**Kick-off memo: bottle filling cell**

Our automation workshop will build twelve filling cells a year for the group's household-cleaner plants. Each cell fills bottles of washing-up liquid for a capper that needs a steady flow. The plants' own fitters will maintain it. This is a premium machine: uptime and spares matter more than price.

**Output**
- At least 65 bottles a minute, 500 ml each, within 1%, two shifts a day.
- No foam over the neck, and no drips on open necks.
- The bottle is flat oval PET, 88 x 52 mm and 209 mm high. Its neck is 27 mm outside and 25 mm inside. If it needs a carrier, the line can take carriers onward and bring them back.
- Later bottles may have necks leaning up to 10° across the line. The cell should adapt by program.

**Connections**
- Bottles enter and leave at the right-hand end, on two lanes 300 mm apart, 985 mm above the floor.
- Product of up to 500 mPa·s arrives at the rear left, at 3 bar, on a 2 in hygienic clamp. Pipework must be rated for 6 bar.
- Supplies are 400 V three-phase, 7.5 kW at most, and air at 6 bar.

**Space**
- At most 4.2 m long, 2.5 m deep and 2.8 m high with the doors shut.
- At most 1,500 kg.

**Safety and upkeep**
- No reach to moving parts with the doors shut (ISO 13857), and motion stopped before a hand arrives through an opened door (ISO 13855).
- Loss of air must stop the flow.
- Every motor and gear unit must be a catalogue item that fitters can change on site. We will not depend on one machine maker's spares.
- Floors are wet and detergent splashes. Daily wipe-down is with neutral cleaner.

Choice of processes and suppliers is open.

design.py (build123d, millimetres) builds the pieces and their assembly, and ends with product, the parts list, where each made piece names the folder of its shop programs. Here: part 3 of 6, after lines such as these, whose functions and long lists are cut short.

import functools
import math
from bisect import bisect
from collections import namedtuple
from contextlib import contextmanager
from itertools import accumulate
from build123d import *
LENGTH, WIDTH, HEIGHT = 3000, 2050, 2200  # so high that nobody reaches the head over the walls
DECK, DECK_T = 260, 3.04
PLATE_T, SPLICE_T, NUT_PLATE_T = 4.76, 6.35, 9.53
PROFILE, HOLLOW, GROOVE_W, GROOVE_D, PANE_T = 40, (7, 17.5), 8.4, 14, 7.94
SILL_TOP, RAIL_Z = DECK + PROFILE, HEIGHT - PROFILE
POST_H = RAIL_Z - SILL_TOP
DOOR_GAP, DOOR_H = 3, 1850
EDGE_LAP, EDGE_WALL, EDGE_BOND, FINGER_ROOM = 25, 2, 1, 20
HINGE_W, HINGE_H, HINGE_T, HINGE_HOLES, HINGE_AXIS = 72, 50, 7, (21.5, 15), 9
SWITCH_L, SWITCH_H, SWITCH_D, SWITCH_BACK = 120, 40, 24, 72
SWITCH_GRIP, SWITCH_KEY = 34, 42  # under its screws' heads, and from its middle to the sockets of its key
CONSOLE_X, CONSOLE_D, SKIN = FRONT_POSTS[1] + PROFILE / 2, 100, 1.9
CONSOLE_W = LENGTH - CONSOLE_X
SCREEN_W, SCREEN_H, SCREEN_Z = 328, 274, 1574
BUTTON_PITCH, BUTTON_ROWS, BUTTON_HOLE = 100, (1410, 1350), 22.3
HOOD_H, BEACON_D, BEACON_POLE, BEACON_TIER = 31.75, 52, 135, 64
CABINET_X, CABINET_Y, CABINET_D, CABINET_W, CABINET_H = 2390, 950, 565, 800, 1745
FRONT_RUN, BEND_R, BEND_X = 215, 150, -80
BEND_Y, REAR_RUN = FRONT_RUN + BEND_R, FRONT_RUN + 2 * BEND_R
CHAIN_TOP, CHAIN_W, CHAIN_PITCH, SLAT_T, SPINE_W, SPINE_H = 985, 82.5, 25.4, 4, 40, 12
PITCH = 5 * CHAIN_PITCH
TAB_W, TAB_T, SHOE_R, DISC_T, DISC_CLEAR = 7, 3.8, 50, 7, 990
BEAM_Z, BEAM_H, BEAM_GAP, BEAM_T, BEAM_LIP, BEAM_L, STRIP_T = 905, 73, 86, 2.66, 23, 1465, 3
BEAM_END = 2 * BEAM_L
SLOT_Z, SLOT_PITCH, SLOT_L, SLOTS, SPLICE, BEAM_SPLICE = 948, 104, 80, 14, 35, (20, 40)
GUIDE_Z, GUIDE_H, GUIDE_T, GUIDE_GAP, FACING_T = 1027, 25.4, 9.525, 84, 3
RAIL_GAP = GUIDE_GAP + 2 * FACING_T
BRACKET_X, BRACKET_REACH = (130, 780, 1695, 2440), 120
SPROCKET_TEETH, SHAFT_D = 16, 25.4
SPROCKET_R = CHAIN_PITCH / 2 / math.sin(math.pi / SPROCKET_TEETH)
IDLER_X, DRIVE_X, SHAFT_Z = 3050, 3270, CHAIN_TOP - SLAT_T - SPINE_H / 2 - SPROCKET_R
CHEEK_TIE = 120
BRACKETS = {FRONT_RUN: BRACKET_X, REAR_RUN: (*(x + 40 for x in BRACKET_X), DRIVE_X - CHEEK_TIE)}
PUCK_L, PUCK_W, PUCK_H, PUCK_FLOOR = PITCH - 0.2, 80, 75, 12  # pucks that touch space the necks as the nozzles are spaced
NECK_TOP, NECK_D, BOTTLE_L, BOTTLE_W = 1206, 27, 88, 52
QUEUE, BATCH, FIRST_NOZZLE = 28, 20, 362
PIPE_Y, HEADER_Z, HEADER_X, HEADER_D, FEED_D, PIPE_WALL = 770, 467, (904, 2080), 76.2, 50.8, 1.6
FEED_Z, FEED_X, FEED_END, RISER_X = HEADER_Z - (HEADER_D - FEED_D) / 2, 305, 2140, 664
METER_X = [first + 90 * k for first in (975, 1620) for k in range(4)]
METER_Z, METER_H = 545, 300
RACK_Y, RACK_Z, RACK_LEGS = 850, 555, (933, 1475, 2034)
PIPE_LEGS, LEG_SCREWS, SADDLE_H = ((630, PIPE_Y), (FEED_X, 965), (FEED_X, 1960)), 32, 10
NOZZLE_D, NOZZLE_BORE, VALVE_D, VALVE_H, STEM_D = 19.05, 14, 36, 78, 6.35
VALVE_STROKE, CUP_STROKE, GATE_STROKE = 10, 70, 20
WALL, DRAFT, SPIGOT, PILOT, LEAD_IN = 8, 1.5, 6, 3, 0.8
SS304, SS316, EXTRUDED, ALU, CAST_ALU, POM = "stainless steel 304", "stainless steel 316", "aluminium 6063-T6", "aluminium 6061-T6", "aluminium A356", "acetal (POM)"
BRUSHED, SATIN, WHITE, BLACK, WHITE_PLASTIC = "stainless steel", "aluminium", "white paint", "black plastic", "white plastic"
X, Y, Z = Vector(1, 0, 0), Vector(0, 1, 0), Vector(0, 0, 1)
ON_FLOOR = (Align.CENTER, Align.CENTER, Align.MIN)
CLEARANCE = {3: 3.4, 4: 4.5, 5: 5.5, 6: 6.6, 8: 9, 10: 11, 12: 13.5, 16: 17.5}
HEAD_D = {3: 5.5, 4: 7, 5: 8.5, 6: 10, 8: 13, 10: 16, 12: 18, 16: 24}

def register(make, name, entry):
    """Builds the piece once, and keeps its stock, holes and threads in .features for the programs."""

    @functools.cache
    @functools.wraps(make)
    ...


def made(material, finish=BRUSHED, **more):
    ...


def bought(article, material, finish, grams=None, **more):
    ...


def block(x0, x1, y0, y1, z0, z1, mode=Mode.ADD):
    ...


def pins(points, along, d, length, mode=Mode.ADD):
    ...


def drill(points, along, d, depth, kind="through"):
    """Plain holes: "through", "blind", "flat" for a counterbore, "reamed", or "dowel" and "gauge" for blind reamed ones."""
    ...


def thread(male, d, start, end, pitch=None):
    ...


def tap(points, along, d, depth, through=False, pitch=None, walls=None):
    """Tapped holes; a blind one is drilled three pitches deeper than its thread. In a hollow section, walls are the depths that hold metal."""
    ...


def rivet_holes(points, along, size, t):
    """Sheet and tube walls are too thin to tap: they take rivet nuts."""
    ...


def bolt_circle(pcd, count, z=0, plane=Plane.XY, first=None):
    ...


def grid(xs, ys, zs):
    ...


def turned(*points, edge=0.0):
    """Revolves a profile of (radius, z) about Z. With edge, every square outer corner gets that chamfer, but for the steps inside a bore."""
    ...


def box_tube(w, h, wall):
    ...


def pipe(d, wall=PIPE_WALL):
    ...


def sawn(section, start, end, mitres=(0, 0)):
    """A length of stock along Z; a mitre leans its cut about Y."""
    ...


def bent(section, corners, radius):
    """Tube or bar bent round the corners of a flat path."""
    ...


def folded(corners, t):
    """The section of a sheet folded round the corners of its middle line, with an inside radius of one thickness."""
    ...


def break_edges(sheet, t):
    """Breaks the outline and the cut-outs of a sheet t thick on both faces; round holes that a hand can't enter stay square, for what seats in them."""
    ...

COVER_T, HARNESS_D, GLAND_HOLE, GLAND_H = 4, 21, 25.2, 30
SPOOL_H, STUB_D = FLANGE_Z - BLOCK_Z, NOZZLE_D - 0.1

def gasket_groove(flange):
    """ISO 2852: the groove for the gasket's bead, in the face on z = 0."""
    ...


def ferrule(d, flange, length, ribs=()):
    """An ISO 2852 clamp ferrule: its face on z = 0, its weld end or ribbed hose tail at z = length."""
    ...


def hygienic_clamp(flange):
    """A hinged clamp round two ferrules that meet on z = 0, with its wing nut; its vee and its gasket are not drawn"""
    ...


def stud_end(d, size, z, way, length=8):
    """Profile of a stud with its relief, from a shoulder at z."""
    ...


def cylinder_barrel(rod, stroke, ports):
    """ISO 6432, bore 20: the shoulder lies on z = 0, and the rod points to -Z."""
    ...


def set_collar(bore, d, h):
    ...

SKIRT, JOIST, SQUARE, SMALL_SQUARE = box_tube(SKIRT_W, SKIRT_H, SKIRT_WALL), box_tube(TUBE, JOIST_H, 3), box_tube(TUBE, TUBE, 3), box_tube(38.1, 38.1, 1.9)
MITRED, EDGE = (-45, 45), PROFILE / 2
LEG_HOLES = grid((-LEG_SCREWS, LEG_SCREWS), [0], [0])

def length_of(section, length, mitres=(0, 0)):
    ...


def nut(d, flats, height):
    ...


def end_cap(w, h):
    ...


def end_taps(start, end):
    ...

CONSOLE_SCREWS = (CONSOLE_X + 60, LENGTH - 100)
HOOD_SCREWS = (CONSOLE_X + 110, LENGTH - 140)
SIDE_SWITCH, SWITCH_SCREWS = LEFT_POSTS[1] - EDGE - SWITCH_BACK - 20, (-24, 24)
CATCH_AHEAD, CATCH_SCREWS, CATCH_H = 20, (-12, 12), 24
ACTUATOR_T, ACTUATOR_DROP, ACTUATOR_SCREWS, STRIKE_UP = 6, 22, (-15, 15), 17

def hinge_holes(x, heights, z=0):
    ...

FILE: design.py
@bought("elastic MS polymer adhesive for polycarbonate, 110 ml", "rubber", "grey plastic")
def make_edge_bed():
    """Fills the door edge's slot round the pane"""
    with BuildPart() as bed:
        block(-EDGE_LAP, EDGE_BOND, -PANE_T / 2 - EDGE_BOND, PANE_T / 2 + EDGE_BOND, -DOOR_H / 2, DOOR_H / 2)
        block(-EDGE_LAP, 0, -PANE_T / 2, PANE_T / 2, -DOOR_H / 2, DOOR_H / 2, Mode.SUBTRACT)
    return bed.part


HINGE, KNUCKLE = "surface hinge 72 x 50, black polyamide, stainless pin", 8


def hinge_leaf(side):
    """The pin lies along Z; the leaves lie on y = HINGE_AXIS."""
    block(side * (KNUCKLE + 0.5), side * HINGE_W / 2, HINGE_AXIS - HINGE_T, HINGE_AXIS, -HINGE_H / 2, HINGE_H / 2)
    pins(grid([side * HINGE_HOLES[0]], [HINGE_AXIS], (-HINGE_HOLES[1], HINGE_HOLES[1])), -Y, CLEARANCE[6], HINGE_T, Mode.SUBTRACT)


@bought(HINGE, "PA6-GF30", BLACK)
def make_hinge_fixed_leaf():
    with BuildPart() as leaf:
        hinge_leaf(-1)
        for z in (-HINGE_H / 2, 12.2):
            pins([Z * z], Z, 2 * KNUCKLE, HINGE_H / 2 - 12.2)
            block(-KNUCKLE - 1, 0, HINGE_AXIS - HINGE_T, HINGE_AXIS - 2, z, z + HINGE_H / 2 - 12.2)
        Cylinder(3, HINGE_H)
    return leaf.part


@bought(HINGE, "PA6-GF30", BLACK)
def make_hinge_moving_leaf():
    with BuildPart() as leaf:
        hinge_leaf(1)
        Cylinder(KNUCKLE, 24.2)
        block(0, KNUCKLE + 1, HINGE_AXIS - HINGE_T, HINGE_AXIS - 1, -12.1, 12.1)
        Cylinder(3.04, HINGE_H, mode=Mode.SUBTRACT)
    return leaf.part


@made(SS304)
def make_nut_plate():
    with BuildPart() as plate:
        with BuildSketch():
            RectangleRounded(18, HINGE_H - 2, 3)
        extrude(amount=NUT_PLATE_T)
        tap(hinge_holes(0, [0]), Z, 6, NUT_PLATE_T, through=True)
    return plate.part


def door_lock(escape=False):
    """Hangs under z = 0; its face is on y = 0. A key in either socket frees it with the mains off. Its bolt is not drawn"""
    with BuildPart() as switch:
        block(-SWITCH_L / 2, SWITCH_L / 2, 0, SWITCH_D, -SWITCH_H, 0)
        fillet(switch.edges().filter_by(Axis.Y), 3)
        pins(grid(SWITCH_SCREWS, [EDGE - PANE_T - ACTUATOR_T], [0]), -Z, CLEARANCE[4], SWITCH_H, Mode.SUBTRACT)
        pins(grid(SWITCH_SCREWS, [EDGE - PANE_T - ACTUATOR_T], [-SWITCH_H]), Z, HEAD_D[4] + 1, SWITCH_H - SWITCH_GRIP, Mode.SUBTRACT)
        pins(grid((-SWITCH_KEY, SWITCH_KEY), [0], [-ACTUATOR_DROP]), Y, 5, 6, Mode.SUBTRACT)
        if escape:  # a pull that hangs within reach of a person on the deck
            block(-10, 10, SWITCH_D - 1, SWITCH_D + 16, -32, -8)
            pins([(0, SWITCH_D + 8, -31)], -Z, 6, 452)
            pins([(0, SWITCH_D + 8, -482)], -Z, 24, 30)
    return switch.part


DOOR_LOCK = "coded safety switch 24 V 5 W, two channels, magnetic latching 40 N, with monitored spring bolt 1000 N, power to release, and key release"


@bought(DOOR_LOCK, "PBT-GF30", "#e8d96a plastic", 300)
def make_door_switch():
    return door_lock()


@bought(DOOR_LOCK + ", and escape pull", "PBT-GF30", "#e8d96a plastic", 400)
def make_side_door_switch():
    return door_lock(escape=True)


@bought("coded magnet actuator for a locking safety switch, M4 brass inserts", "PBT-GF30", "#e8d96a plastic", 20)
def make_switch_actuator():
    with BuildPart() as actuator:
        with BuildSketch():
            RectangleRounded(50, 22, 3)
        extrude(amount=ACTUATOR_T)
        tap(grid(ACTUATOR_SCREWS, [0], [0]), Z, 4, ACTUATOR_T, through=True)
    return actuator.part


@bought("magnetic door catch and stop, 40 N", "PA6-GF30", "light grey plastic", 45)
def make_door_catch():
    """Stops and holds a door's foot. It stands on z = 0, with its face on y = 0"""
    with BuildPart() as catch:
        block(-20, 20, 0, 20, 0, CATCH_H)
        fillet(catch.edges().filter_by(Axis.Y).group_by(Axis.Z)[-1], 3)
        pins(grid(CATCH_SCREWS, [EDGE - PANE_T - ACTUATOR_T], [0]), Z, CLEARANCE[4], CATCH_H, Mode.SUBTRACT)
    return catch.part


@bought("strike plate for a magnetic catch, ferritic stainless, tapped M4", "stainless steel", BRUSHED)
def make_door_strike():
    with BuildPart() as strike:
        with BuildSketch():
            RectangleRounded(38, 20, 4)
        extrude(amount=ACTUATOR_T)
        tap(grid(CATCH_SCREWS, [0], [0]), Z, 4, ACTUATOR_T, through=True)
    return strike.part


# ---------------------------------------------------------------- conveyor
BEAM_OUT = BEAM_GAP / 2 + BEAM_T
BEAM_TOP, LIP_EDGE, TAIL = BEAM_Z + BEAM_H, BEAM_OUT - BEAM_LIP, -BEND_X
RETURN_Z = BEAM_Z + BEAM_T + STRIP_T
SHOE_X, SHOE_T, SHOE_SCREWS = BEAM_END + 2, 19.05, [Vector(10, -15), Vector(27, -31)]
SHROUD_R, SHROUD_SCREWS = 84, grid([68], [0], (-42, 42))
SAG_SKIRT, SAG_X = 55, (3020, 3090)  # the drive's cheeks reach lower beside the chain's sag, from a slope between these places
BEARING_BOLTS, GEARBOX_BOLTS, GEARBOX_OFF = grid([0], [0], (-38, 38)), grid((-46, 46), (-30, 30), [0]), 34


@made(SS304)
def make_beam_side():
    """Its web's outer face lies on z = 0, and its lips point to +Z."""
    half = BEAM_H / 2 - BEAM_T / 2
    with BuildPart() as side:
        extrude(Plane.YZ * folded([(-half, BEAM_LIP), (-half, BEAM_T / 2), (half, BEAM_T / 2), (half, BEAM_LIP)], BEAM_T), BEAM_L / 2, both=True)
        with BuildSketch():
            with Locations((0, SLOT_Z - BEAM_Z - BEAM_H / 2)), GridLocations(SLOT_PITCH, 0, SLOTS, 1):
                SlotOverall(SLOT_L, CLEARANCE[6])
        extrude(amount=BEAM_T, mode=Mode.SUBTRACT)
    return side.part


def end_cheek(shaft_x, hand, gearbox=False):
    """Continues a beam side, from x = 0 to past the shaft; y = 0 is the beam's top. hand = -1 mirrors it."""
    reach, shaft = shaft_x - BEAM_END, Vector(hand * (shaft_x - BEAM_END), SHAFT_Z - BEAM_TOP)
    low = shaft.Y - SHROUD_R + 4
    with BuildPart() as cheek:
        lip = Plane.YZ * folded([(-20, BEAM_T / 2), (-BEAM_T / 2, BEAM_T / 2), (-BEAM_T / 2, BEAM_LIP)], BEAM_T)
        extrude(lip, reach - 30, dir=X * hand)
        with BuildSketch():
            skirt = [(SAG_X[0] - BEAM_END, low), (SAG_X[1] - BEAM_END, low - SAG_SKIRT)] if shaft_x == DRIVE_X else []
            outline = [(0, -12), (0, low), *skirt, (reach + SHROUD_R - 4, low - SAG_SKIRT * bool(skirt)), (reach + SHROUD_R - 4, -12)]
            Polygon(*[(hand * x, y) for x, y in outline][::hand], align=None)
        extrude(amount=BEAM_T, dir=Z)
        with BuildSketch():
            with Locations(shaft + X * hand * 50):
                SlotCenterToCenter(100, SHAFT_D + 4)  # the shaft slides in with its sprocket on
        extrude(amount=BEAM_T, mode=Mode.SUBTRACT)
        drill([shaft + Y * p.Z for p in BEARING_BOLTS], Z, CLEARANCE[8], BEAM_T)
        drill([(hand * x, SLOT_Z - BEAM_TOP, 0) for x in (*BEAM_SPLICE, *([reach - CHEEK_TIE] if reach > 200 else []))], Z, CLEARANCE[6], BEAM_T)
        drill([(hand * (SHOE_X - BEAM_END + p.X), RETURN_Z - BEAM_TOP + p.Y, 0) for p in SHOE_SCREWS], Z, CLEARANCE[6], BEAM_T)
        rivet_holes([shaft + Vector(hand * p.X, p.Z) for p in SHROUD_SCREWS], Z, 4, BEAM_T)
        if gearbox:
            drill([shaft + p for p in GEARBOX_BOLTS], Z, CLEARANCE[6], BEAM_T)
        break_edges(cheek, BEAM_T)
    return cheek.part


@made(SS304)
def make_idler_front_cheek():
    return end_cheek(IDLER_X, -1)


@made(SS304)
def make_idler_rear_cheek():
    return end_cheek(IDLER_X, 1)


@made(SS304)
def make_drive_front_cheek():
    return end_cheek(DRIVE_X, -1)


@made(SS304)
def make_drive_rear_cheek():
    return end_cheek(DRIVE_X, 1, True)


def chain_shroud(shaft_x):
    """Closes the chain's turn, its underside and the cheeks' slots; its top is the dead plate, 1 under the chain and 2 clear of it. Z points to the shaft, and Y up."""
    t, wide, top = SKIN / 2, BEAM_OUT + SKIN / 2, CHAIN_TOP - SHAFT_Z - 1 - SKIN / 2
    depth = lambda from_shaft: SHROUD_R + SKIN - from_shaft
    sag = SAG_SKIRT * (shaft_x == DRIVE_X)
    fall = [(-SHROUD_R - t - drop, depth(x - shaft_x)) for x, drop in zip(SAG_X, (0, sag))] if sag else []
    foot = [(-SHROUD_R - t, depth(BEAM_END - shaft_x)), *fall, (-SHROUD_R - t - sag, t)]
    with BuildPart() as shroud:
        extrude(Plane.YZ * folded([*foot, (top, t), (top, depth(28))], SKIN), BEAM_GAP / 2 - 0.5, both=True)
        extrude(Plane.XZ.offset(4 - top) * folded([(-wide, depth(56)), (-wide, t), (wide, t), (wide, depth(56))], SKIN), top + SHROUD_R - 8, dir=-Y)
        for side in (-1, 1):
            block(side * BEAM_OUT, side * (BEAM_OUT + SKIN), -19, 19, depth(56), depth(37))
            drill([(side * BEAM_OUT, p.Z, depth(p.X)) for p in SHROUD_SCREWS], X * side, CLEARANCE[4], SKIN)
    return shroud.part


@made(SS304)
def make_end_shroud():
    """At the idler, its floor covers the nip and reaches into the guard."""
    return chain_shroud(IDLER_X)


@made(SS304)
def make_drive_shroud():
    """Its floor drops where the chain runs off the sprocket, so that the slack hangs free, and reaches into the guard"""
    return chain_shroud(DRIVE_X)


@made(POM, WHITE_PLASTIC)
def make_return_shoe():
    """The returning chain bends back over it, between the strips and the sprocket; its crest is the origin"""
    on_arc = lambda angle: (Y * SHOE_R).rotate(Axis.Z, -angle) - Y * SHOE_R
    nose = BEAM_END + 0.5 - SHOE_X
    with BuildPart() as shoe:
        with BuildSketch():
            with BuildLine():
                ThreePointArc(on_arc(0), on_arc(30), on_arc(60))
                Polyline(on_arc(60), (on_arc(60).X, -42), (nose, -42), (nose, -1), on_arc(0))
            make_face()
        extrude(amount=SHOE_T, dir=Z)
        tap(SHOE_SCREWS, Z, 6, SHOE_T, through=True)
    return shoe.part


@made(SS304)
def make_splice_strip():
    with BuildPart() as strip:
        with BuildSketch():
            RectangleRounded(2 * BEAM_SPLICE[-1] + 24, 30, 3)
        extrude(amount=SPLICE_T)
        tap([X * side * x for side in (-1, 1) for x in BEAM_SPLICE], Z, 6, SPLICE_T, through=True)
    return strip.part


@made(SS304)
def make_beam_spacer():
    with BuildPart() as spacer:
        sawn({"type": "round", "d": 15.875}, 0, BEAM_GAP)
        end_taps(0, BEAM_GAP)
    return spacer.part


def hairpin(inner, outer, front, rear):
    """A flat U round the bend's centre between two radii, with legs of those lengths toward +X."""
    with BuildSketch() as shape:
        Circle(outer)
        Circle(inner, mode=Mode.SUBTRACT)
        split(bisect_by=Plane.YZ, keep=Keep.BOTTOM)
        for side, leg in ((-1, front), (1, rear)):
            if leg:
                with Locations((leg / 2, side * (inner + outer) / 2)):
                    Rectangle(leg, outer - inner)
    return shape.sketch


BEND_SLOTS, INNER_BEND_H, BRIDGE_END = (-72, -36, 0, 36, 72), 36, 25  # the inner plate lies between the corner discs


def bend_plate(inner, height, line, slots):
    """line is the height of its holes and slots."""
    with BuildPart() as plate:
        extrude(hairpin(inner, inner + BEAM_T, TAIL, TAIL), height, dir=Z)
        for side in (-1, 1):
            pins([(TAIL - x, side * inner, line) for x in BEAM_SPLICE], Y * side, CLEARANCE[6], BEAM_T, Mode.SUBTRACT)
        for turn in slots:
            half = math.degrees((SLOT_L - 10) / 2 / inner)
            window = Plane.XZ.rotated((0, 0, 180 + turn - half)) * Pos(inner + 1, line) * Face.make_rect(10, CLEARANCE[6])
            revolve(window, Axis.Z, 2 * half, mode=Mode.SUBTRACT)
        if slots:
            break_edges(plate, BEAM_T)
    return plate.part


OUTER_BEND, INNER_BEND = (BEND_R + BEAM_GAP / 2, BEAM_H, SLOT_Z - BEAM_Z, BEND_SLOTS), (BEND_R - BEAM_OUT, INNER_BEND_H, INNER_BEND_H / 2, ())


@made(SS304)
def make_outer_bend_plate():
    return bend_plate(*OUTER_BEND)


@made(SS304)
def make_inner_bend_plate():
    return bend_plate(*INNER_BEND)


@made(SS304)
def make_outer_bend_lip():
    with BuildPart() as lip:
        extrude(hairpin(BEND_R + LIP_EDGE, BEND_R + BEAM_GAP / 2, TAIL, TAIL), BEAM_T, dir=Z)
    return lip.part

@made(SS304)
def make_disc_bridge():
    """Fills the inner bend plate, and carries the corner discs' axle"""
    r = INNER_BEND[0] - 0.05
    with BuildPart() as bridge:
        with BuildSketch():
            Circle(r)
            split(bisect_by=Plane.YZ, keep=Keep.BOTTOM)
            Rectangle(BRIDGE_END, 2 * r, align=(Align.MIN, Align.CENTER))
        extrude(amount=NUT_PLATE_T)
        drill([Z * 0], Z, SHAFT_D + 0.2, NUT_PLATE_T)
    return bridge.part


# The top run's slats lie on one disc, and the return run hangs by its tabs on the other.
DISC_Z = {"top disc": CHAIN_TOP - SLAT_T - 0.02, "return disc": RETURN_Z + SLAT_T + SPINE_H - TAB_T - 0.02 - DISC_T}


@made(SS304)
def make_disc_axle():
    """Welded into the bridge, with a corner disc on each end"""
    low, high = DISC_Z["return disc"] + 1, DISC_Z["top disc"] - 1
    with BuildPart() as axle:
        turned((0, 0), (SHAFT_D / 2, 0), (SHAFT_D / 2, high - low), (0, high - low), edge=1)
    return axle.part


CORNER_DISC = "corner disc R150 for the 82.5 slat chain, on a sealed stainless ball bearing with clamp collar, 1 in bore"


@bought(CORNER_DISC, "PA6-GF30", BLACK, 850)
def make_corner_disc():
    """The chain's spine bears on its rim; its flat face lies on z = 0"""
    rim = BEND_R - SPINE_W / 2 - 0.02
    with BuildPart() as disc:
        turned((17.05, 0), (rim, 0), (rim, -DISC_T), (rim - 2 * TAB_W, -DISC_T), (34, -18), (17.05, -18))
    return disc.part


@bought(CORNER_DISC, "stainless steel", "steel", 80)
def make_corner_disc_hub():
    with BuildPart() as ring:
        turned((SHAFT_D / 2, -23), (17, -23), (17, -2), (SHAFT_D / 2, -2), edge=0.6)
    return ring.part


def wear_strip(band):
    """Clips over a lip whose top is z = 0; band gives the plan between two distances from the chain's middle. Its anchor rivet is not drawn"""
    with BuildPart() as strip:
        extrude(band(LIP_EDGE - 2, 38), STRIP_T, dir=Z)
        chamfer(strip.edges().filter_by(Axis.Y).group_by(Axis.Z)[-1], 1.5)
        extrude(band(LIP_EDGE - 2, LIP_EDGE), BEAM_T, dir=-Z)
        extrude(Pos(0, 0, -BEAM_T) * band(LIP_EDGE - 2, 31), 1.5, dir=-Z)
    return strip.part


def round_the_bend(side, front, rear):
    """Bands on the outside (1) or inside (-1) of the chain, from front round the bend to rear."""
    return lambda a, b: hairpin(*sorted((BEND_R + side * a, BEND_R + side * b)), front - BEND_X, rear - BEND_X)


def straight(length):
    return lambda a, b: Pos(0, (a + b) / 2) * Face.make_rect(length, b - a)


def strip_of(length):
    return bought(f"clip-on wear strip, UHMW polyethylene, from the coil, {length} m, ends bevelled, with its anchor rivet", "HDPE", WHITE_PLASTIC, flexible=True)


STRIP_ENDS = {FRONT_RUN: IDLER_X - 32, REAR_RUN: DRIVE_X - 32}


@strip_of(7)
def make_outer_wear_strip():
    return wear_strip(round_the_bend(1, *STRIP_ENDS.values()))


@strip_of(3)
def make_inner_wear_strip():
    return wear_strip(straight(STRIP_ENDS[FRONT_RUN]))


@strip_of(3.2)
def make_inner_rear_strip():
    return wear_strip(straight(STRIP_ENDS[REAR_RUN]))


@strip_of(6.6)
def make_outer_return_strip():
    return wear_strip(round_the_bend(1, BEAM_END, BEAM_END))


@strip_of(2.9)
def make_inner_return_strip():
    return wear_strip(straight(BEAM_END))


def chain_layer(shaft_x, near, far):
    """One run of the chain from the side, between two depths under its carrying face: out, round the sprocket, over the shoe and back."""
    centre, outer, shoe = Vector(shaft_x, SHAFT_Z), CHAIN_TOP - SHAFT_Z, Vector(SHOE_X, RETURN_Z - SHOE_R)
    span = centre - shoe
    fall = math.degrees(math.atan2(span.Y, span.X) - math.asin((outer + SHOE_R) / span.length))
    sides = []
    for depth in (near, far):
        r, over = outer - depth, [shoe + Y.rotate(Axis.Z, fall * k) * (SHOE_R + depth) for k in (1, 0.5, 0)]
        top, low = centre + Y * r, centre - Y.rotate(Axis.Z, fall) * r
        sides.append([Edge.make_line((BEND_X, top.Y), top), Edge.make_three_point_arc(top, centre + X * r, low), Edge.make_line(low, over[0]), Edge.make_three_point_arc(*over), Edge.make_line(over[2], (BEND_X, over[2].Y))])
    ends = [Edge.make_line((BEND_X, z + way * near), (BEND_X, z + way * far)) for z, way in ((CHAIN_TOP, -1), (RETURN_Z, 1))]
    return Plane.XZ * Face(Wire([*sides[0], *sides[1], *ends]))


SLAT_GAP = 1.5


def slat_joint(inner, outer):
    """The gap between two slats, which widens from their middle to those widths at their edges."""
    half = [(inner / 2, -CHAIN_W / 2 - 1), (SLAT_GAP / 2, 0), (outer / 2, CHAIN_W / 2 + 1)]
    return Face(Wire.make_polygon([*half, *[(-x, y) for x, y in half[::-1]]]))


@bought("side-flexing slat chain with hold-down tabs, for R150 corner discs, acetal with stainless pins, 82.5 wide, 25.4 pitch, endless, 14 m", POM, "grey plastic", 12000)
def make_slat_chain():
    """Tapered slats on a spine of two link cheeks, between which the sprockets' teeth run; tabs reach under the wear strips.
    Like all such chains it has no take-up: its slack hangs behind the drive sprocket, and links are taken out as it wears."""
    low, spine, closing = SLAT_T + SPINE_H, SPINE_W / 2, CHAIN_PITCH * CHAIN_W / 2 / BEND_R
    halves = ((11.5, spine, SLAT_T, low), (spine, spine + TAB_W, low - TAB_T, low))
    layers = [(-CHAIN_W / 2, CHAIN_W / 2, 0, SLAT_T), *halves, *[(-b, -a, near, far) for a, b, near, far in halves]]
    with BuildPart() as chain:
        for a, b, near, far in layers:
            for run, shaft_x in ((-BEND_R, IDLER_X), (BEND_R, DRIVE_X)):
                extrude(Pos(-BEND_X, run + a, -CHAIN_TOP) * chain_layer(shaft_x, near, far), b - a, dir=Y)
            for z in (-far, RETURN_Z + near - CHAIN_TOP):
                extrude(Pos(0, 0, z) * hairpin(BEND_R + a, BEND_R + b, 0, 0), far - near, dir=Z)
        open_gap, bent_gap, turn = slat_joint(SLAT_GAP + closing, SLAT_GAP + closing), slat_joint(SLAT_GAP, SLAT_GAP + 2 * closing), math.degrees(CHAIN_PITCH / BEND_R)
        joints = [Pos(k * CHAIN_PITCH, run) * open_gap for run, end in ((-BEND_R, IDLER_X), (BEND_R, DRIVE_X)) for k in range(1, int((end - BEND_X) / CHAIN_PITCH))]
        joints += [Rot(0, 0, 90 + k * turn) * Pos(0, BEND_R) * bent_gap for k in range(-9, 10)]
        extrude(joints, SLAT_T / 2, dir=-Z, mode=Mode.SUBTRACT)
    return chain.part


SPROCKET_W, SPROCKET_HUB, KEY_W, KEY_H, KEY_L, KEY_SEAT = 22, 32, 8, 7, 32, 4
KEYWAY, KEYWAY_TOP = KEY_W + 0.05, SHAFT_D / 2 + 3.3  # DIN 6885: tight in the shaft, sliding in the hub
BEARING_H, SHAFT_END = 22, 72
GEARBOX_AT = BEAM_OUT + GEARBOX_OFF


@bought("sprocket for the slat chain, 16 teeth, polyamide on a stainless hub, 1 in bore, 8 mm keyway", "PA6-GF30", BLACK, 700)
def make_sprocket():
    with BuildPart() as wheel:
        with BuildSketch():
            Circle(CHAIN_TOP - SLAT_T - SHAFT_Z - 0.02)
            with PolarLocations(SPROCKET_R + 4, SPROCKET_TEETH, 180 / SPROCKET_TEETH):
                Circle(10, mode=Mode.SUBTRACT)
        extrude(amount=SPROCKET_W / 2, both=True)
        Cylinder(25, SPROCKET_HUB)
        Cylinder(SHAFT_D / 2 + 0.05, SPROCKET_HUB, mode=Mode.SUBTRACT)
        block(0, KEYWAY_TOP, -KEYWAY / 2, KEYWAY / 2, -SPROCKET_W, SPROCKET_W, Mode.SUBTRACT)
    return wheel.part


def line_shaft(end, keys):
    with BuildPart() as shaft:
        turned((0, -SHAFT_END), (SHAFT_D / 2, -SHAFT_END), (SHAFT_D / 2, end), (0, end), edge=1)
        with BuildSketch(Plane.YZ.offset(SHAFT_D / 2 - KEY_SEAT)):
            with Locations(*[(0, z) for z in keys]):
                SlotOverall(KEY_L, KEY_W, rotation=90)
        extrude(amount=KEY_SEAT, mode=Mode.SUBTRACT)
    return shaft.part


DRIVE_KEYS = (0, GEARBOX_AT + 35)


@made(SS304)
def make_idler_shaft():
    return line_shaft(SHAFT_END, DRIVE_KEYS[:1])


@made(SS304)
def make_drive_shaft():
    return line_shaft(GEARBOX_AT + 68, DRIVE_KEYS)


@bought("parallel key DIN 6885 A 8 x 7 x 32", "stainless steel", BRUSHED)
def make_shaft_key():
    with BuildPart() as key:
        with BuildSketch(Plane.YZ.offset(SHAFT_D / 2 - KEY_SEAT)):
            SlotOverall(KEY_L - 0.04, KEY_W + 0.02, rotation=90)
        extrude(amount=KEY_H)
    return key.part


@bought("clamp collar 1 in", "stainless steel", BRUSHED)
def make_shaft_collar():
    return set_collar(SHAFT_D, 44, 12)


BEARING_UNIT = "pressed flange bearing unit PFL205, stainless, 1 in bore, bolts 76 apart, sealed, with clamp collar"


@bought(BEARING_UNIT, "stainless steel", BRUSHED)
def make_bearing_housing():
    with BuildPart() as housing:
        with BuildSketch():
            SlotOverall(95, 22)
            Ellipse(40, 35.5)
        extrude(amount=4)
        Cylinder(28, BEARING_H - 5, align=ON_FLOOR)
        Cylinder(17.05, BEARING_H, align=ON_FLOOR, mode=Mode.SUBTRACT)
        pins([X * p.Z for p in BEARING_BOLTS], Z, CLEARANCE[8], 4, Mode.SUBTRACT)
    return housing.part


@bought(BEARING_UNIT, "stainless steel", "steel")
def make_bearing_insert():
    with BuildPart() as ring:
        turned((SHAFT_D / 2, 1), (17, 1), (17, BEARING_H), (SHAFT_D / 2, BEARING_H), edge=0.6)
    return ring.part


GEARMOTOR = "servo gear motor 750 W 400 V, right-angle gearbox 50 to 1, hollow shaft 1 in with clamp ring, absolute encoder"


@bought(GEARMOTOR, "aluminium", "dark grey paint", 6400)
def make_conveyor_gear_motor():
    with BuildPart() as unit:
        with BuildSketch():
            RectangleRounded(78, 100, 10)
        extrude(amount=70)
        block(-55, 55, -40, 40, 0, 8)
        with BuildSketch(Plane((0, -50, 40), x_dir=X, z_dir=-Y)):
            RectangleRounded(76, 56, 12)
        extrude(amount=150)
        block(-12, 12, -185, -150, 68, 84)
        Cylinder(22.05, 70, align=ON_FLOOR, mode=Mode.SUBTRACT)
        pins(GEARBOX_BOLTS, Z, CLEARANCE[6], 8, Mode.SUBTRACT)
    return unit.part


@bought(GEARMOTOR, "steel", "steel", 600)
def make_conveyor_gear_output():
    with BuildPart() as hub:
        turned((SHAFT_D / 2 + 0.01, 0), (22, 0), (22, 70), (SHAFT_D / 2 + 0.01, 70), edge=LEAD_IN)
        block(0, KEYWAY_TOP, -KEYWAY / 2, KEYWAY / 2, 0, 70, Mode.SUBTRACT)
    return hub.part


@made(SS304)
def make_gearbox_spacer():
    with BuildPart() as spacer:
        sawn(pipe(15.875, 3), 0, GEARBOX_OFF)
    return spacer.part


ARM_W, ARM_H, ARM_L, ARM_MIDDLE, ARM_GRIP = 25.4, 50.8, 95, SLOT_Z - 12, 15
POST_OUT, POST_D, POST_Z, POST_HEAD, ROD_D = BRACKET_REACH - BEAM_OUT, 12.7, 886, 14, 9.525


@made(ALU, "grey paint")
def make_bracket_arm():
    """Stands out from the beam along Z, with X upward."""
    screw = X * (SLOT_Z - ARM_MIDDLE)
    with BuildPart() as arm:
        sawn({"type": "rect", "w": ARM_H, "h": ARM_W}, 0, ARM_L, (0, 15))
        drill([screw], Z, CLEARANCE[6], ARM_GRIP + 1)
        drill([screw + Z * (ARM_L + 5)], -Z, 11, ARM_L + 5 - ARM_GRIP, "flat")
        drill([(ARM_H / 2, 0, POST_OUT)], -X, POST_D + 0.1, ARM_H)
        tap([(-6, ARM_W / 2, POST_OUT)], -Y, 6, ARM_W / 2 - 5, through=True)
    return arm.part


@made(SS304)
def make_bracket_post():
    with BuildPart() as post:
        sawn({"type": "round", "d": POST_D}, POST_Z - GUIDE_Z, -POST_HEAD)
    return post.part


@made(SS304)
def make_post_head():
    with BuildPart() as head:
        sawn({"type": "round", "d": 2 * ROD_D}, -POST_HEAD, POST_HEAD)
        drill([X * -ROD_D], X, 9.7, 2 * ROD_D)
        tap([Z * POST_HEAD], -Z, 6, POST_HEAD - 3, through=True)
    return head.part


@made(SS304)
def make_bracket_rod():
    with BuildPart() as rod:
        turned(*stud_end(ROD_D, 6, 0, -1, 9), (ROD_D / 2, 94), (ROD_D / 2 - 1, 95), (0, 95))
    return rod.part


def guide_rail(side):
    """A bar bent round the bend's centre; side is 1 outside and -1 inside."""
    r = BEND_R + side * (RAIL_GAP + GUIDE_T) / 2
    face = r + side * GUIDE_T / 2
    with BuildPart() as rail:
        bent({"type": "rect", "w": GUIDE_T, "h": GUIDE_H}, [(IDLER_X - BEND_X, -r), (-r, -r), (-r, r), (RAIL_JOINT - BEND_X, r)], r)
        for hand, run in ((-1, FRONT_RUN), (1, REAR_RUN)):
            places = [x for x in (*BRACKETS[run], *[RAIL_JOINT - SPLICE] * (hand > 0)) if hand < 0 or x < RAIL_JOINT]
            tap([(x - BEND_X, hand * face, 0) for x in places], Y * -hand * side, 6, GUIDE_T, through=True)
        if side > 0:
            tap([X * -face], X, 6, GUIDE_T, through=True)
            tap([(EYE_X - BEND_X, r, GUIDE_H / 2)], -Z, 4, 10)
    return rail.part


GATE_X, GATE_Z, GATE_T, EYE_X = FIRST_NOZZLE - PITCH / 2, 996, 22.225, FIRST_NOZZLE - 0.8 * PITCH
GATE_SCREWS, RAIL_JOINT = (-11, 2), 560
OUTFEED_EYE_X = 3060


@made(EXTRUDED, WHITE)
def make_outer_guide_rail():
    return guide_rail(1)


@made(EXTRUDED, WHITE)
def make_inner_guide_rail():
    return guide_rail(-1)


def rear_rail(side):
    with BuildPart() as rail:
        sawn({"type": "rect", "w": GUIDE_T, "h": GUIDE_H}, RAIL_JOINT, DRIVE_X)
        tap([(side * GUIDE_T / 2, 0, x) for x in (RAIL_JOINT + SPLICE, *BRACKETS[REAR_RUN]) if x > RAIL_JOINT], X * -side, 6, GUIDE_T, through=True)
        if side > 0:
            tap([(0, GUIDE_H / 2, OUTFEED_EYE_X)], -Y, 4, 10)
    return rail.part


@made(EXTRUDED, WHITE)
def make_outer_rear_rail():
    return rear_rail(1)


@made(EXTRUDED, WHITE)
def make_inner_rear_rail():
    return rear_rail(-1)


def rail_facing(side):
    """The pucks slide on it; it clips over the rail,"""
    band, half = round_the_bend(side, IDLER_X, DRIVE_X), GUIDE_H / 2
    with BuildPart() as facing_strip:
        extrude(band(GUIDE_GAP / 2, RAIL_GAP / 2), half + 1.5, dir=Z, both=True)
        for way_up in (Z, -Z):
            extrude(Pos(way_up * half) * band(RAIL_GAP / 2, RAIL_GAP / 2 + 4), 1.5, dir=way_up)
        if side > 0:
            for x in (EYE_X, OUTFEED_EYE_X):
                block(x - BEND_X - 9, x - BEND_X + 24, BEND_R + RAIL_GAP / 2, BEND_R + RAIL_GAP, half, GUIDE_H, Mode.SUBTRACT)
    return facing_strip.part


FACING = "clip-on guide rail facing for a 1 in bar, UHMW polyethylene, from the coil"


@bought(FACING + ", 7.1 m", "HDPE", WHITE_PLASTIC, flexible=True)
def make_outer_rail_facing():
    return rail_facing(1)


@bought(FACING + ", 6.8 m", "HDPE", WHITE_PLASTIC, flexible=True)
def make_inner_rail_facing():
    return rail_facing(-1)


@made(SS304)
def make_rail_splice():
    with BuildPart() as strip:
        with BuildSketch():
            RectangleRounded(2 * SPLICE + 24, 24, 3)
        extrude(amount=PLATE_T)
        drill(grid((-SPLICE, SPLICE), [0], [0]), Z, CLEARANCE[6], PLATE_T)
    return strip.part


@made(ALU, SATIN)
def make_gate_block():
    """Carries the cylinder that holds back the queue; z = 0 is the beam's slot."""
    with BuildPart() as gate:
        sawn({"type": "rect", "w": 38.1, "h": GATE_T}, -14, GATE_Z - SLOT_Z + 16)
        tap([(0, -GATE_T / 2, GATE_Z - SLOT_Z)], Y, 22, GATE_T, through=True, pitch=1.5)
        drill(grid(GATE_SCREWS, [-GATE_T / 2], [0]), Y, CLEARANCE[6], GATE_T)
    return gate.part


STOPPER, STOPPER_OUT = "stopper cylinder 20 x 20, 12 mm rod for side loads, spring return, 165 N at 6 bar, with its push-in fitting", 26


@bought(STOPPER, "aluminium", SATIN, 150)
def make_gate_cylinder():
    return cylinder_barrel(12, GATE_STROKE, [72])


@bought(STOPPER, "stainless steel", "chrome", 55)
def make_gate_rod():
    with BuildPart() as rod:
        turned((0, -STOPPER_OUT), (6, -STOPPER_OUT), (6, 29.5), (0, 29.5), edge=1)
    return rod.part


@bought("photo eye 24 V for clear bottles, on its foot", "PBT-GF30", BLACK, 40)
def make_photo_eye():
    with BuildPart() as eye:
        block(-7, 22, -4.5, 7, 0, 4)
        block(8, 22, -4.5, 7, 4, 36)
        block(8, 22, -4.5, 24, 36, 58)
        pins([Z * 0], Z, CLEARANCE[4], 4, Mode.SUBTRACT)
    return eye.part


@made(POM, BLACK)
def make_puck():
    with BuildPart() as puck:
        with BuildSketch():
            SlotOverall(PUCK_L, PUCK_W)
        extrude(amount=PUCK_H)
        with BuildSketch(Plane.XY.offset(PUCK_FLOOR)):
            SlotOverall(BOTTLE_L + 1, BOTTLE_W + 1)
        extrude(amount=PUCK_H, mode=Mode.SUBTRACT)
        drill([Z * PUCK_FLOOR], -Z, 10, PUCK_FLOOR)  # drain
    return puck.part


BOTTLE_H = NECK_TOP - CHAIN_TOP - PUCK_FLOOR
BOTTLE_ROWS = ((0, BOTTLE_L, BOTTLE_W), (90, BOTTLE_L, BOTTLE_W), (115, 84, 51), (140, 73, 47), (162, 57, 41), (178, 42, 35), (186, 33, 31), (188, NECK_D, NECK_D), (BOTTLE_H, NECK_D, NECK_D))


def bottle_body(wall=0, level=None):
    rows = [(z + (wall if z == 0 else 0), a / 2 - wall, b / 2 - wall) for z, a, b in BOTTLE_ROWS if not level or z <= level]
    return Solid.make_loft([Wire.make_ellipse(a + 0.01, b, Plane.XY.offset(z)) for z, a, b in rows], ruled=True)


BOTTLE = "PET bottle, flat oval, 28 neck, "
FULL, PART_FULL = BOTTLE + "with 500 ml of washing-up liquid", BOTTLE + "with 380 ml of washing-up liquid"


@bought(BOTTLE + "empty", "PET", "#e2e5e3 translucent plastic", 28, prop=True)
def make_empty_bottle():
    with BuildPart() as bottle:
        add(bottle_body())
        add(bottle_body(1), mode=Mode.SUBTRACT)
    return bottle.part


@bought(FULL, "PET", "clear", 28, prop=True)
def make_filled_bottle():
    return make_empty_bottle()


@bought(PART_FULL, "PET", "clear", 28, prop=True)
def make_part_filled_bottle():
    return make_empty_bottle()


@bought(FULL, "liquid", "#2fa02a plastic", 500, prop=True)
def make_full_dose_of_liquid():
    return Part() + bottle_body(1.02, 162)


@bought(PART_FULL, "liquid", "#2fa02a plastic", 380, prop=True)
def make_part_dose_of_liquid():
    return Part() + bottle_body(1.02, 115)


# ---------------------------------------------------------------- pipework
REDUCER_L, FERRULE_L, CLAMP_X, ELBOW_R, RISER_D, RISER_TOP = 92, 21.5, 460, 76, 31.75, 760
FEED_START, STUB_Z = HEADER_X[0] - REDUCER_L, HEADER_Z + HEADER_D / 2 - 3
RACK_TOP, METER_PAD = RACK_Z + 19.05, 4
LUG_Z, VALVE_Y, VALVE_L = RACK_TOP + METER_PAD - METER_Z, PIPE_Y + ELBOW_R + 20, 50


@made(SS316)
def make_header():
    with BuildPart() as tube:
        sawn(pipe(HEADER_D), 0, HEADER_X[1] - HEADER_X[0] - FERRULE_L)
        drill([(0, HEADER_D / 2, x - HEADER_X[0]) for x in METER_X], -Y, NOZZLE_D, 5, "flat")
    return tube.part


@made(SS316)
def make_header_stub():
    return ferrule(STUB_D, 25, METER_Z - STUB_Z)


@made(SS316)
def make_header_ferrule():
    return ferrule(HEADER_D, 91, FERRULE_L)


@made(SS316)
def make_header_cap():
    with BuildPart() as cap:
        turned((0, 0), (45.5, 0), (45.5, 2.85), (38, 6.4), (0, 6.4))
        gasket_groove(91)
    return cap.part


@made(SS316)
def make_feed_ferrule():
    return ferrule(FEED_D, 64, FERRULE_L)


@bought("hygienic clamp ISO 2852, 64 ferrule, with EPDM gasket", "stainless steel", BRUSHED)
def make_feed_clamp():
    return hygienic_clamp(64)


@bought("hygienic clamp ISO 2852, 91 ferrule, with EPDM gasket", "stainless steel", BRUSHED)
def make_header_clamp():
    return hygienic_clamp(91)


@bought("eccentric reducer 3 in to 2 in, weld end to clamp end", "stainless steel 316", BRUSHED)
def make_feed_reducer():
    with BuildPart() as cone:
        for wall, mode in ((0, Mode.ADD), (PIPE_WALL, Mode.SUBTRACT)):
            rings = [Face(Wire.make_circle(d / 2 - wall, Plane((0, y, z)))) for y, z, d in ((0, 0, FEED_D), (0, 18, FEED_D), (HEADER_Z - FEED_Z, REDUCER_L - 8, HEADER_D), (HEADER_Z - FEED_Z, REDUCER_L, HEADER_D))]
            loft(rings, ruled=True, mode=mode)
        turned((FEED_D / 2 - 0.5, 0), (32, 0), (32, 2.85), (FEED_D / 2 - 0.5, 5))
    return cone.part


@made(SS316)
def make_feed_tee():
    with BuildPart() as tube:
        sawn(pipe(FEED_D), FERRULE_L, FEED_START - CLAMP_X - FERRULE_L)
        drill([(0, FEED_D / 2, RISER_X - CLAMP_X)], -Y, 32, 9, "flat")
    return tube.part


RISER_Z = FEED_Z + 18


@made(SS316)
def make_riser():
    with BuildPart() as tube:
        sawn(pipe(RISER_D), 0, RISER_TOP - RISER_Z)
    return tube.part


@bought("hygienic pressure sensor 0 to 6 bar, 24 V, on its weld socket", "stainless steel 316", BRUSHED, 350)
def make_pressure_sensor():
    """Only the socket is welded; the sensor screws into it later, and is drawn as one with it"""
    with BuildPart() as sensor:
        turned((0, 0), (RISER_D / 2, 0), (RISER_D / 2, 40), (22, 40), (22, 54), (14, 54), (14, 100), (6, 104), (6, 116), (0, 116))
    return sensor.part


@bought("hygienic bend 2 in, 90 degrees, clamp end to weld end", "stainless steel 316", BRUSHED)
def make_feed_bend():
    with BuildPart() as bend:
        bent(pipe(FEED_D), [(0, 0, 0), (0, 0, CLAMP_X - FEED_X), (ELBOW_R + 20, 0, CLAMP_X - FEED_X)], ELBOW_R)
        turned((FEED_D / 2 - 0.5, 0), (32, 0), (32, 2.85), (FEED_D / 2 - 0.5, 5))
    return bend.part


@bought("hygienic butterfly valve 2 in, weld ends, EPDM seat, air to open and spring to close, with its 24 V 1 W pilot valve", "stainless steel 316", BRUSHED, 4200)
def make_inlet_valve():
    """The pipe lies along Z, and the actuator along X. It comes apart for welding; its disc is not drawn"""
    middle = Z * VALVE_L / 2
    with BuildPart() as valve:
        pins([Z * 0], Z, FEED_D, VALVE_L)
        pins([middle - Z * 12], Z, 90, 24)
        pins(bolt_circle(74, 4, VALVE_L / 2 - 16), Z, 10, 32)
        pins([middle], X, 22, 70)
        pins([middle + X * 66], X, 70, 116)
        block(80, 130, -57, -30, VALVE_L / 2 - 14, VALVE_L / 2 + 14)
        pins([Z * 0], Z, FEED_D - 2 * PIPE_WALL, VALVE_L, Mode.SUBTRACT)
    return valve.part


@made(SS316)
def make_feed_pipe():
    return length_of(pipe(FEED_D), FEED_END - FERRULE_L - VALVE_Y - VALVE_L)


def hanger_screws(d, y):
    return grid((-d / 2 - 12, d / 2 + 12), [y], [0])


def hanger_half(d, side):
    """The saddle (-1) or the strap (1) of a hanger round a pipe along Z; two screws draw them together."""
    r, ear = d / 2, 4 if side > 0 else 8
    with BuildPart() as half:
        Cylinder(r + 3, 25)
        block(-r - 20, r + 20, 0, side * ear, -12.5, 12.5)
        if side < 0:
            block(-16, 16, 0, -r - SADDLE_H, -12.5, 12.5)
        Cylinder(r, 25, mode=Mode.SUBTRACT)
        block(-r - 20, r + 20, side, -side * (r + 3), -12.5, 12.5, Mode.SUBTRACT)
        if side < 0:
            tap(hanger_screws(d, -1), -Y, 6, ear - 1, through=True)
        else:
            pins(hanger_screws(d, 0), Y, CLEARANCE[6], ear, Mode.SUBTRACT)
    return half.part


for line, size in (("Feed", FEED_D), ("Header", HEADER_D)):
    for part, side, article in (("saddle", -1, "weld-on saddle"), ("strap", 1, "strap")):
        register(functools.partial(hanger_half, size, side), f"{line} {part}", {"bought": f"{article} of a hygienic pipe hanger, {size / 25.4:.0f} in", "material": "stainless steel 304", "finish": BRUSHED})


@made(SS304)
def make_pipe_leg():
    return length_of(pipe(31.75), FEED_Z - FEED_D / 2 - SADDLE_H - DECK - PLATE_T)


@made(SS304)
def make_leg_plate():
    with BuildPart() as plate:
        Cylinder(45, PLATE_T, align=ON_FLOOR)
        drill(LEG_HOLES, Z, CLEARANCE[6], PLATE_T)
    return plate.part


@made(SS304)
def make_rack_leg():
    return length_of(SMALL_SQUARE, RACK_Z - 19.05 - DECK - PLATE_T)


@made(SS304)
def make_rack_arm():
    return length_of(SMALL_SQUARE, 100)


@made(SS304)
def make_rack_bar():
    with BuildPart() as bar:
        sawn(SMALL_SQUARE, 0, RACK_LEGS[-1] - RACK_LEGS[0] + 38.1)
        rivet_holes([(0, 19.05, x - RACK_LEGS[0] + 19.05) for x in METER_X], -Y, 4, 1.9)
    return bar.part


@bought("Coriolis flow meter DN 15, 24 V 5 W, pulse output, clamp ends", "stainless steel 316", "dark grey paint", 4600)
def make_flow_meter():
    """Flow rises along Z; the casing of the measuring tubes stands out toward -Y."""
    with BuildPart() as meter:
        with BuildSketch(Plane.YZ) as casing:
            Polygon((24, 30), (24, METER_H - 30), (-165, METER_H - 30), (-165, 30), align=None)
            fillet(casing.vertices().filter_by_position(Axis.X, -200, -100), 95)
        extrude(amount=28, both=True)
        fillet(meter.edges().filter_by(Axis.X, reverse=True).filter_by_position(Axis.Y, -200, 0), 8)
        Cylinder(NOZZLE_D / 2, METER_H, align=ON_FLOOR)
        pins([Z * 0, Z * (METER_H - 3)], Z, 25, 3)
        block(-24, 24, 24, 62, 110, 200)
        block(-12, 12, 20, RACK_Y - PIPE_Y + 10, LUG_Z, LUG_Z + 5)
        with BuildSketch(Plane.XY.offset(LUG_Z)):
            with Locations((0, RACK_Y - PIPE_Y)):
                SlotOverall(11, CLEARANCE[4], rotation=90)
        extrude(amount=5, mode=Mode.SUBTRACT)
        Cylinder(NOZZLE_D / 2 - PIPE_WALL, METER_H, align=ON_FLOOR, mode=Mode.SUBTRACT)
    return meter.part


@bought("cellular EPDM pad 24 x 20 x 6", "foam", "black rubber")
def make_meter_pad():
    """With the lug's slot it takes up the gasket and the weldments' errors, so the clamp alone sets the meter"""
    with BuildPart() as pad:
        Box(24, 20, METER_PAD, align=ON_FLOOR)
        Cylinder(CLEARANCE[4] / 2, METER_PAD, align=ON_FLOOR, mode=Mode.SUBTRACT)
    return pad.part


HOSE_TAIL = 50


@made(SS316)
def make_hose_tail():
    return ferrule(NOZZLE_D, 25, HOSE_TAIL, ribs=(30, 39))


# ---------------------------------------------------------------- console
CONSOLE_MID, CONSOLE_LIPS, SCREEN_CUT = CONSOLE_X + CONSOLE_W / 2 + 10, (22, 70), (296, 240)
BUTTONS = [Vector(CONSOLE_MID + k * BUTTON_PITCH, 0, z) for z in BUTTON_ROWS for k in (-1, 0, 1)]
SCREEN_SCREWS = grid((-110, 110), (-128, 128), [0])
BACK_X = (CONSOLE_X + 12, LENGTH - CONSOLE_LIPS[1] + 10)
BACK_SCREWS = grid(BACK_X, [CONSOLE_D], (340, 700, 1400, RAIL_Z - 40))
BEACON_AT, HOOD_W, HOOD_L, CONSOLE_GLAND = Vector(2790, 65, HEIGHT + HOOD_H), 101.6, 404, Vector(2810, CONSOLE_D, 370)
BEACON_SCREWS = bolt_circle(40, 3)


@made(SS304)
def make_console_shell():
    t = SKIN / 2
    left, right, back = CONSOLE_X + t, LENGTH - t, CONSOLE_D - t
    with BuildPart() as shell:
        extrude(Pos(0, 0, SILL_TOP) * folded([(CONSOLE_X + CONSOLE_LIPS[0], back), (left, back), (left, t), (right, t), (right, back), (LENGTH - CONSOLE_LIPS[1], back)], SKIN), POST_H, dir=Z)
        with BuildSketch(Plane.XZ):
            with Locations((CONSOLE_MID, SCREEN_Z)):
                RectangleRounded(*SCREEN_CUT, 3)
        extrude(amount=-SKIN, mode=Mode.SUBTRACT)
        drill(BUTTONS, Y, BUTTON_HOLE, SKIN)
        drill([(CONSOLE_MID + p.X, 0, SCREEN_Z + p.Y) for p in SCREEN_SCREWS], Y, CLEARANCE[4], SKIN)
        rivet_holes(BACK_SCREWS, -Y, 4, SKIN)
        break_edges(shell, SKIN)
    return shell.part


@made(SS304)
def make_console_end():
    with BuildPart() as plate:
        with BuildSketch():
            with Locations((CONSOLE_X + CONSOLE_W / 2, CONSOLE_D / 2)):
                RectangleRounded(CONSOLE_W - 2 * SKIN - 0.4, CONSOLE_D - 2 * SKIN - 0.4, 3)
        extrude(amount=SPLICE_T)
        tap(grid((*CONSOLE_SCREWS, LENGTH - EDGE), [EDGE], [0]), Z, 6, SPLICE_T, through=True)
        drill([(BEACON_AT.X, BEACON_AT.Y, 0)], Z, 16, SPLICE_T)
    return plate.part


@made(SS304)
def make_console_back():
    with BuildPart() as cover:
        block(BACK_X[0] - 10, BACK_X[1] + 10, CONSOLE_D, CONSOLE_D + SKIN, SILL_TOP + 2, RAIL_Z - 2)
        drill(BACK_SCREWS, Y, CLEARANCE[4], SKIN)
        drill([CONSOLE_GLAND], Y, GLAND_HOLE, SKIN)
        break_edges(cover, SKIN)
    return cover.part


@bought("cable gland M25 x 1.5, nylon, IP68, with an insert to suit its cables", "PA6", "light grey plastic", 19)
def make_cable_gland():
    with BuildPart() as gland:
        turned((8.5, -9), (12.5, -9), (12.5, 0), (13, 0), (13, GLAND_H - 4), (10.5, GLAND_H), (8.5, GLAND_H))
        for z, height in ((0, 7), (11, 11)):
            with BuildSketch(Plane.XY.offset(z)):
                RegularPolygon(15, 6, major_radius=False)
                Circle(12, mode=Mode.SUBTRACT)
            extrude(amount=height)
        thread(True, 25, Z * -9, Z * 0, 1.5)
    return gland.part


@bought("lock nut M25 x 1.5 for a cable gland", "PA6", "light grey plastic")
def make_gland_nut():
    with BuildPart() as ring:
        add(nut(25, 32, 6))
        thread(False, 25, Z * 0, Z * 6, 1.5)
    return ring.part


def grommet(t):
    with BuildPart() as ring:
        turned((6, -1), (8.6, -1), (8.6, 0), (8, 0), (8, t), (11, t), (10, t + 3), (6, t + 3))
    return ring.part


@bought("rubber grommet for a 16 hole in 6 mm plate, 12 bore", "rubber EPDM", "black rubber")
def make_cable_bush():
    return grommet(SPLICE_T)


@bought("rubber grommet for a 16 hole in 2 mm sheet, 12 bore", "rubber EPDM", "black rubber")
def make_hood_bush():
    return grommet(SKIN)


@bought("earth stud M6 on a 20 mm weld boss, stainless, with ring terminal, toothed washers and nut", "stainless steel", BRUSHED)
def make_earth_stud():
    with BuildPart() as stud:
        turned((0, 0), (10, 0), (10, 5), (6, 5), (6, 8), (3, 8), (3, 16), (0, 16))
        add(Pos(0, 0, 8) * nut(5, 10, 5))
    return stud.part


def foot_for_nut_plate():
    block(-12, 12, -24, 24, 0, 4)
    pins(hinge_holes(0, [0]), Z, CLEARANCE[6], 4, Mode.SUBTRACT)


@bought("terminal block, 24 ways, 24 V, on its foot", "PA6-GF30 V0", "grey plastic", 140)
def make_console_terminals():
    with BuildPart() as terminals:
        foot_for_nut_plate()
        block(12, 60, -40, 40, 0, 24)
        pins(grid((22, 50), range(-33, 34, 6), [24]), -Z, 4, 4, Mode.SUBTRACT)
    return terminals.part


@bought("air service unit G1/4: lockable shut-off and vent valve, filter, regulator with gauge, two-channel 24 V 3 W dump valve, 24 V pressure switch, on its foot", "aluminium", SATIN, 1150)
def make_air_service_unit():
    """Air enters at its far end along X, and leaves upward beside the foot."""
    with BuildPart() as unit:
        foot_for_nut_plate()
        block(12, 132, -20, 20, 0, 44)
        pins([(72, -20, 22)], -Y, 36, 85)
        pins([(72, 20, 22), (112, 20, 22)], Y, 30, 32)
        pins([(72, 0, 44)], Z, 40, 14)
        pins([(30, 20, 22)], Y, 16, 14)
        block(16, 46, -58, -20, 6, 38)
    return unit.part


SCREEN = "touch panel 10.4 in, 24 V 20 W, Ethernet"


@bought(SCREEN, "PC-ABS V0", "#e9e7d8 plastic", 1900)
def make_screen_case():
    with BuildPart() as case:
        with BuildSketch():
            RectangleRounded(SCREEN_W, SCREEN_H, 4)
        extrude(amount=12)
        chamfer(case.edges().group_by(Axis.Z)[-1], 2)
        block(-SCREEN_CUT[0] / 2 + 2, SCREEN_CUT[0] / 2 - 2, -SCREEN_CUT[1] / 2 + 2, SCREEN_CUT[1] / 2 - 2, -48, 0)
        block(-144, 144, -110, 104, 9, 12, Mode.SUBTRACT)
        tap(SCREEN_SCREWS, Z, 4, 10)
    return case.part


@bought(SCREEN, "PC", "dark grey plastic", 150)
def make_screen_bezel():
    with BuildPart() as bezel:
        block(-144, 144, -110, 104, 9, 11)
        block(-113.5, 113.5, -88.5, 82.5, 9, 11, Mode.SUBTRACT)
    return bezel.part


@bought(SCREEN, "glass", "#1f5f9e plastic", 250)
def make_screen_glass():
    with BuildPart() as glass:
        block(-112, 112, -87, 81, 9, 10.5)
    return glass.part


def panel_device(*head):
    """A 22 mm control: its head stands on the panel at z = 0, its contact blocks lie behind."""
    with BuildPart() as device:
        turned((0, -48), (10, -48), (10, -16), (11, -16), (11, 0), *head)
        thread(True, 22, Z * -16, Z * 0, 1)
    return device.part


@bought("ring nut M22 x 1 for a panel control", "PA6-GF30", BLACK)
def make_ring_nut():
    with BuildPart() as ring:
        add(nut(22, 28, 8))
        thread(False, 22, Z * 0, Z * 8, 1)
    return ring.part


FLUSH_HEAD = ((15, 0), (15, 9), (12, 11), (12, 10), (0, 10.5))


@bought("push button 22 mm, green, 1 NO, 24 V", "PA6", "green plastic", 45)
def make_start_button():
    return panel_device(*FLUSH_HEAD)


@bought("push button 22 mm, red, 1 NC, 24 V", "PA6", "red plastic", 45)
def make_stop_button():
    return panel_device(*FLUSH_HEAD)


@bought("push button 22 mm, black, 1 NO, 24 V", "PA6", BLACK, 45)
def make_reset_button():
    return panel_device(*FLUSH_HEAD)


@bought("pilot lamp 22 mm, white, 24 V", "PC", WHITE_PLASTIC, 30)
def make_power_lamp():
    return panel_device((15, 0), (15, 5), (11, 7), (9, 13), (0, 15))


@bought("key selector 22 mm, 2 positions, 1 NO + 1 NC, 24 V", "zinc", "chrome", 80)
def make_key_selector():
    with BuildPart() as selector:
        add(panel_device((15, 0), (15, 9), (11, 12), (11, 20), (0, 20)))
        pins([(-1, 0, 32)], X, 26, 2)
    return selector.part


@bought("emergency stop 22 mm, 40 mm mushroom, key release, 2 NC, 24 V", "PA6", "red plastic", 110)
def make_emergency_stop():
    with BuildPart() as stop:
        add(panel_device((15, 0), (15, 12), (11, 12), (11, 20), (20, 22), (20, 29), (16, 34), (0, 36)))
        pins([(-1, 0, 44)], X, 20, 2)
        block(-1, 1, -70, -6, 41, 48)  # the key and its tag
    return stop.part


@bought("emergency stop disc 60 mm", "PVC", "yellow plastic")
def make_stop_disc():
    with BuildPart() as disc:
        turned((11.15, 0), (31, 0), (31, 1), (11.15, 1))
    return disc.part

@bought("legend plate for a 22 mm control", "ABS", BLACK)
def make_legend_plate():
    with BuildPart() as plate:
        block(-16, 16, -17, 26, 0, 1)
        Cylinder(11.15, 4, mode=Mode.SUBTRACT)
    return plate.part


@made(SS304)
def make_beacon_hood():
    """Lies along Z on the top rail, with its X toward the rear."""
    front = HOOD_W / 2
    with BuildPart() as hood:
        sawn(box_tube(HOOD_W, HOOD_H, SKIN), LENGTH - SKIN - HOOD_L, LENGTH - SKIN)
        drill([(EDGE - front, HOOD_H / 2, x) for x in HOOD_SCREWS], -Y, 11, SKIN)
        drill([(EDGE - front, -HOOD_H / 2, x) for x in HOOD_SCREWS], Y, CLEARANCE[6], SKIN)
        drill([(BEACON_AT.Y - front, HOOD_H / 2, BEACON_AT.X)], -Y, 16, HOOD_H)
        rivet_holes([(BEACON_AT.Y - front + p.Y, HOOD_H / 2, BEACON_AT.X + p.X) for p in BEACON_SCREWS], -Y, 4, SKIN)
    return hood.part


@made(SS304)
def make_hood_cap():
    return end_cap(HOOD_W, HOOD_H)


BEACON = "signal tower 52 mm, red, amber and green LED tiers, 24 V 4 W, on its pole"
BEACON_FOOT = BEACON_POLE + 45


@bought(BEACON, "ABS", "light grey plastic", 260)
def make_beacon_pole():
    with BuildPart() as pole:
        turned((5, 0), (26, 0), (26, 3), (12, 3), (11, 16), (8.5, 16), (8.5, BEACON_POLE), (BEACON_D / 2, BEACON_POLE + 12), (BEACON_D / 2, BEACON_FOOT), (0, BEACON_FOOT), (0, 20), (5, 20))
        pins(BEACON_SCREWS, Z, CLEARANCE[4], 3, Mode.SUBTRACT)
    return pole.part


def beacon_tier(height=BEACON_TIER):
    with BuildPart() as tier:
        turned((0, 0), (BEACON_D / 2, 0), (BEACON_D / 2, height), (0, height), edge=1.5)
    return tier.part


@bought(BEACON, "PC", "#7fd018 plastic", 50)
def make_green_tier():
    return beacon_tier()


@bought(BEACON, "PC", "#f0c884 plastic", 50)
def make_amber_tier():
    return beacon_tier()


@bought(BEACON, "PC", "#a81418 plastic", 50)
def make_red_tier():
    return beacon_tier()


@bought(BEACON, "ABS", "light grey plastic", 15)
def make_beacon_cap():
    return beacon_tier(18)


# ---------------------------------------------------------------- cabinet: x from its back to its door, y along it
# Door and hatch lap over their openings on foam gaskets, and quarter-turn locks draw them shut to IP54
CABINET_LIP, FLOOR_T, DOOR_LAP, SEAL_W, RIB = 56, 3.04, 10.5, 10, 25.4
SEAL_T, HINGE_OUT = NUT_PLATE_T - FLOOR_T, DOOR_LAP + DOOR_GAP / 2
CABINET_HINGES, CABINET_DOOR_W, CABINET_DOOR_H = (-620, 0, 620), CABINET_W - 2 * (CABINET_LIP - DOOR_LAP), CABINET_H - 2 * (CABINET_LIP - DOOR_LAP)
HATCH_X, HATCH_Z, HATCH_W, HATCH_H, HATCH_HINGES = 40, 385, 200, 260, (-76, 76)
LOCK_IN, LOCK_DEPTH, CAM_W, CAM_T, RIB_X, RIB_Y = 28, 18, 12, 3, (52, 620), 780
DOOR_LOCKS, HATCH_LOCKS = (grid([DOOR_GAP / 2 + width - DOOR_LAP - LOCK_IN], heights, [0]) for width, heights in ((CABINET_DOOR_W, CABINET_HINGES), (HATCH_W, [0])))
MOUNT_X, MOUNT_T, MOUNT_SCREWS = 25, 3.04, grid([0], (82, CABINET_W - 82), (110, 870, CABINET_H - 110))
MOUNT_FACE = MOUNT_X + MOUNT_T
CABINET_PORTS = [Vector(0, y, 40) for y in range(120, 481, 60)]
FRONT_PORTS, MAINS_PORT, PUMP_PORT = (380, 440), 300, 360
DOOR_VENTS, ISOLATOR_AT, VENT_CUT = (Vector(350, -600), Vector(350, 600)), Vector(560, 250), 125
DOOR_CONTROLS = {"Main isolator": ISOLATOR_AT, "Brake selector": Vector(440, 100), "Brake release button": Vector(500, 100), "Pendant socket": Vector(560, 100)}
DIN_Z, DIN_L, DIN_SCREWS, DUCT_Z, DUCT_SCREWS = (1500, 1240), 600, (120, 680), (1620, 1370, 1100, 690), (140, 660)
DRIVE_Z, DRIVE_Y, DRIVE_SCREWS = 900, [130 + 90 * k for k in range(7)], (-122, 122)
CONTROLLER_AT, CONTROLLER_SCREWS = Vector(0, 280, 420), grid([0], (-140, 140), (-190, 190))
BOARD_AT, BOARD_L, BOARD_W, BOARD_T, BOARD_POST = Vector(0, 600, 520), 120, 72, 1.6, 10
BOARD_HOLES = grid((4.5 - BOARD_L / 2, BOARD_L / 2 - 4.5), (4.5 - BOARD_W / 2, BOARD_W / 2 - 4.5), [0])
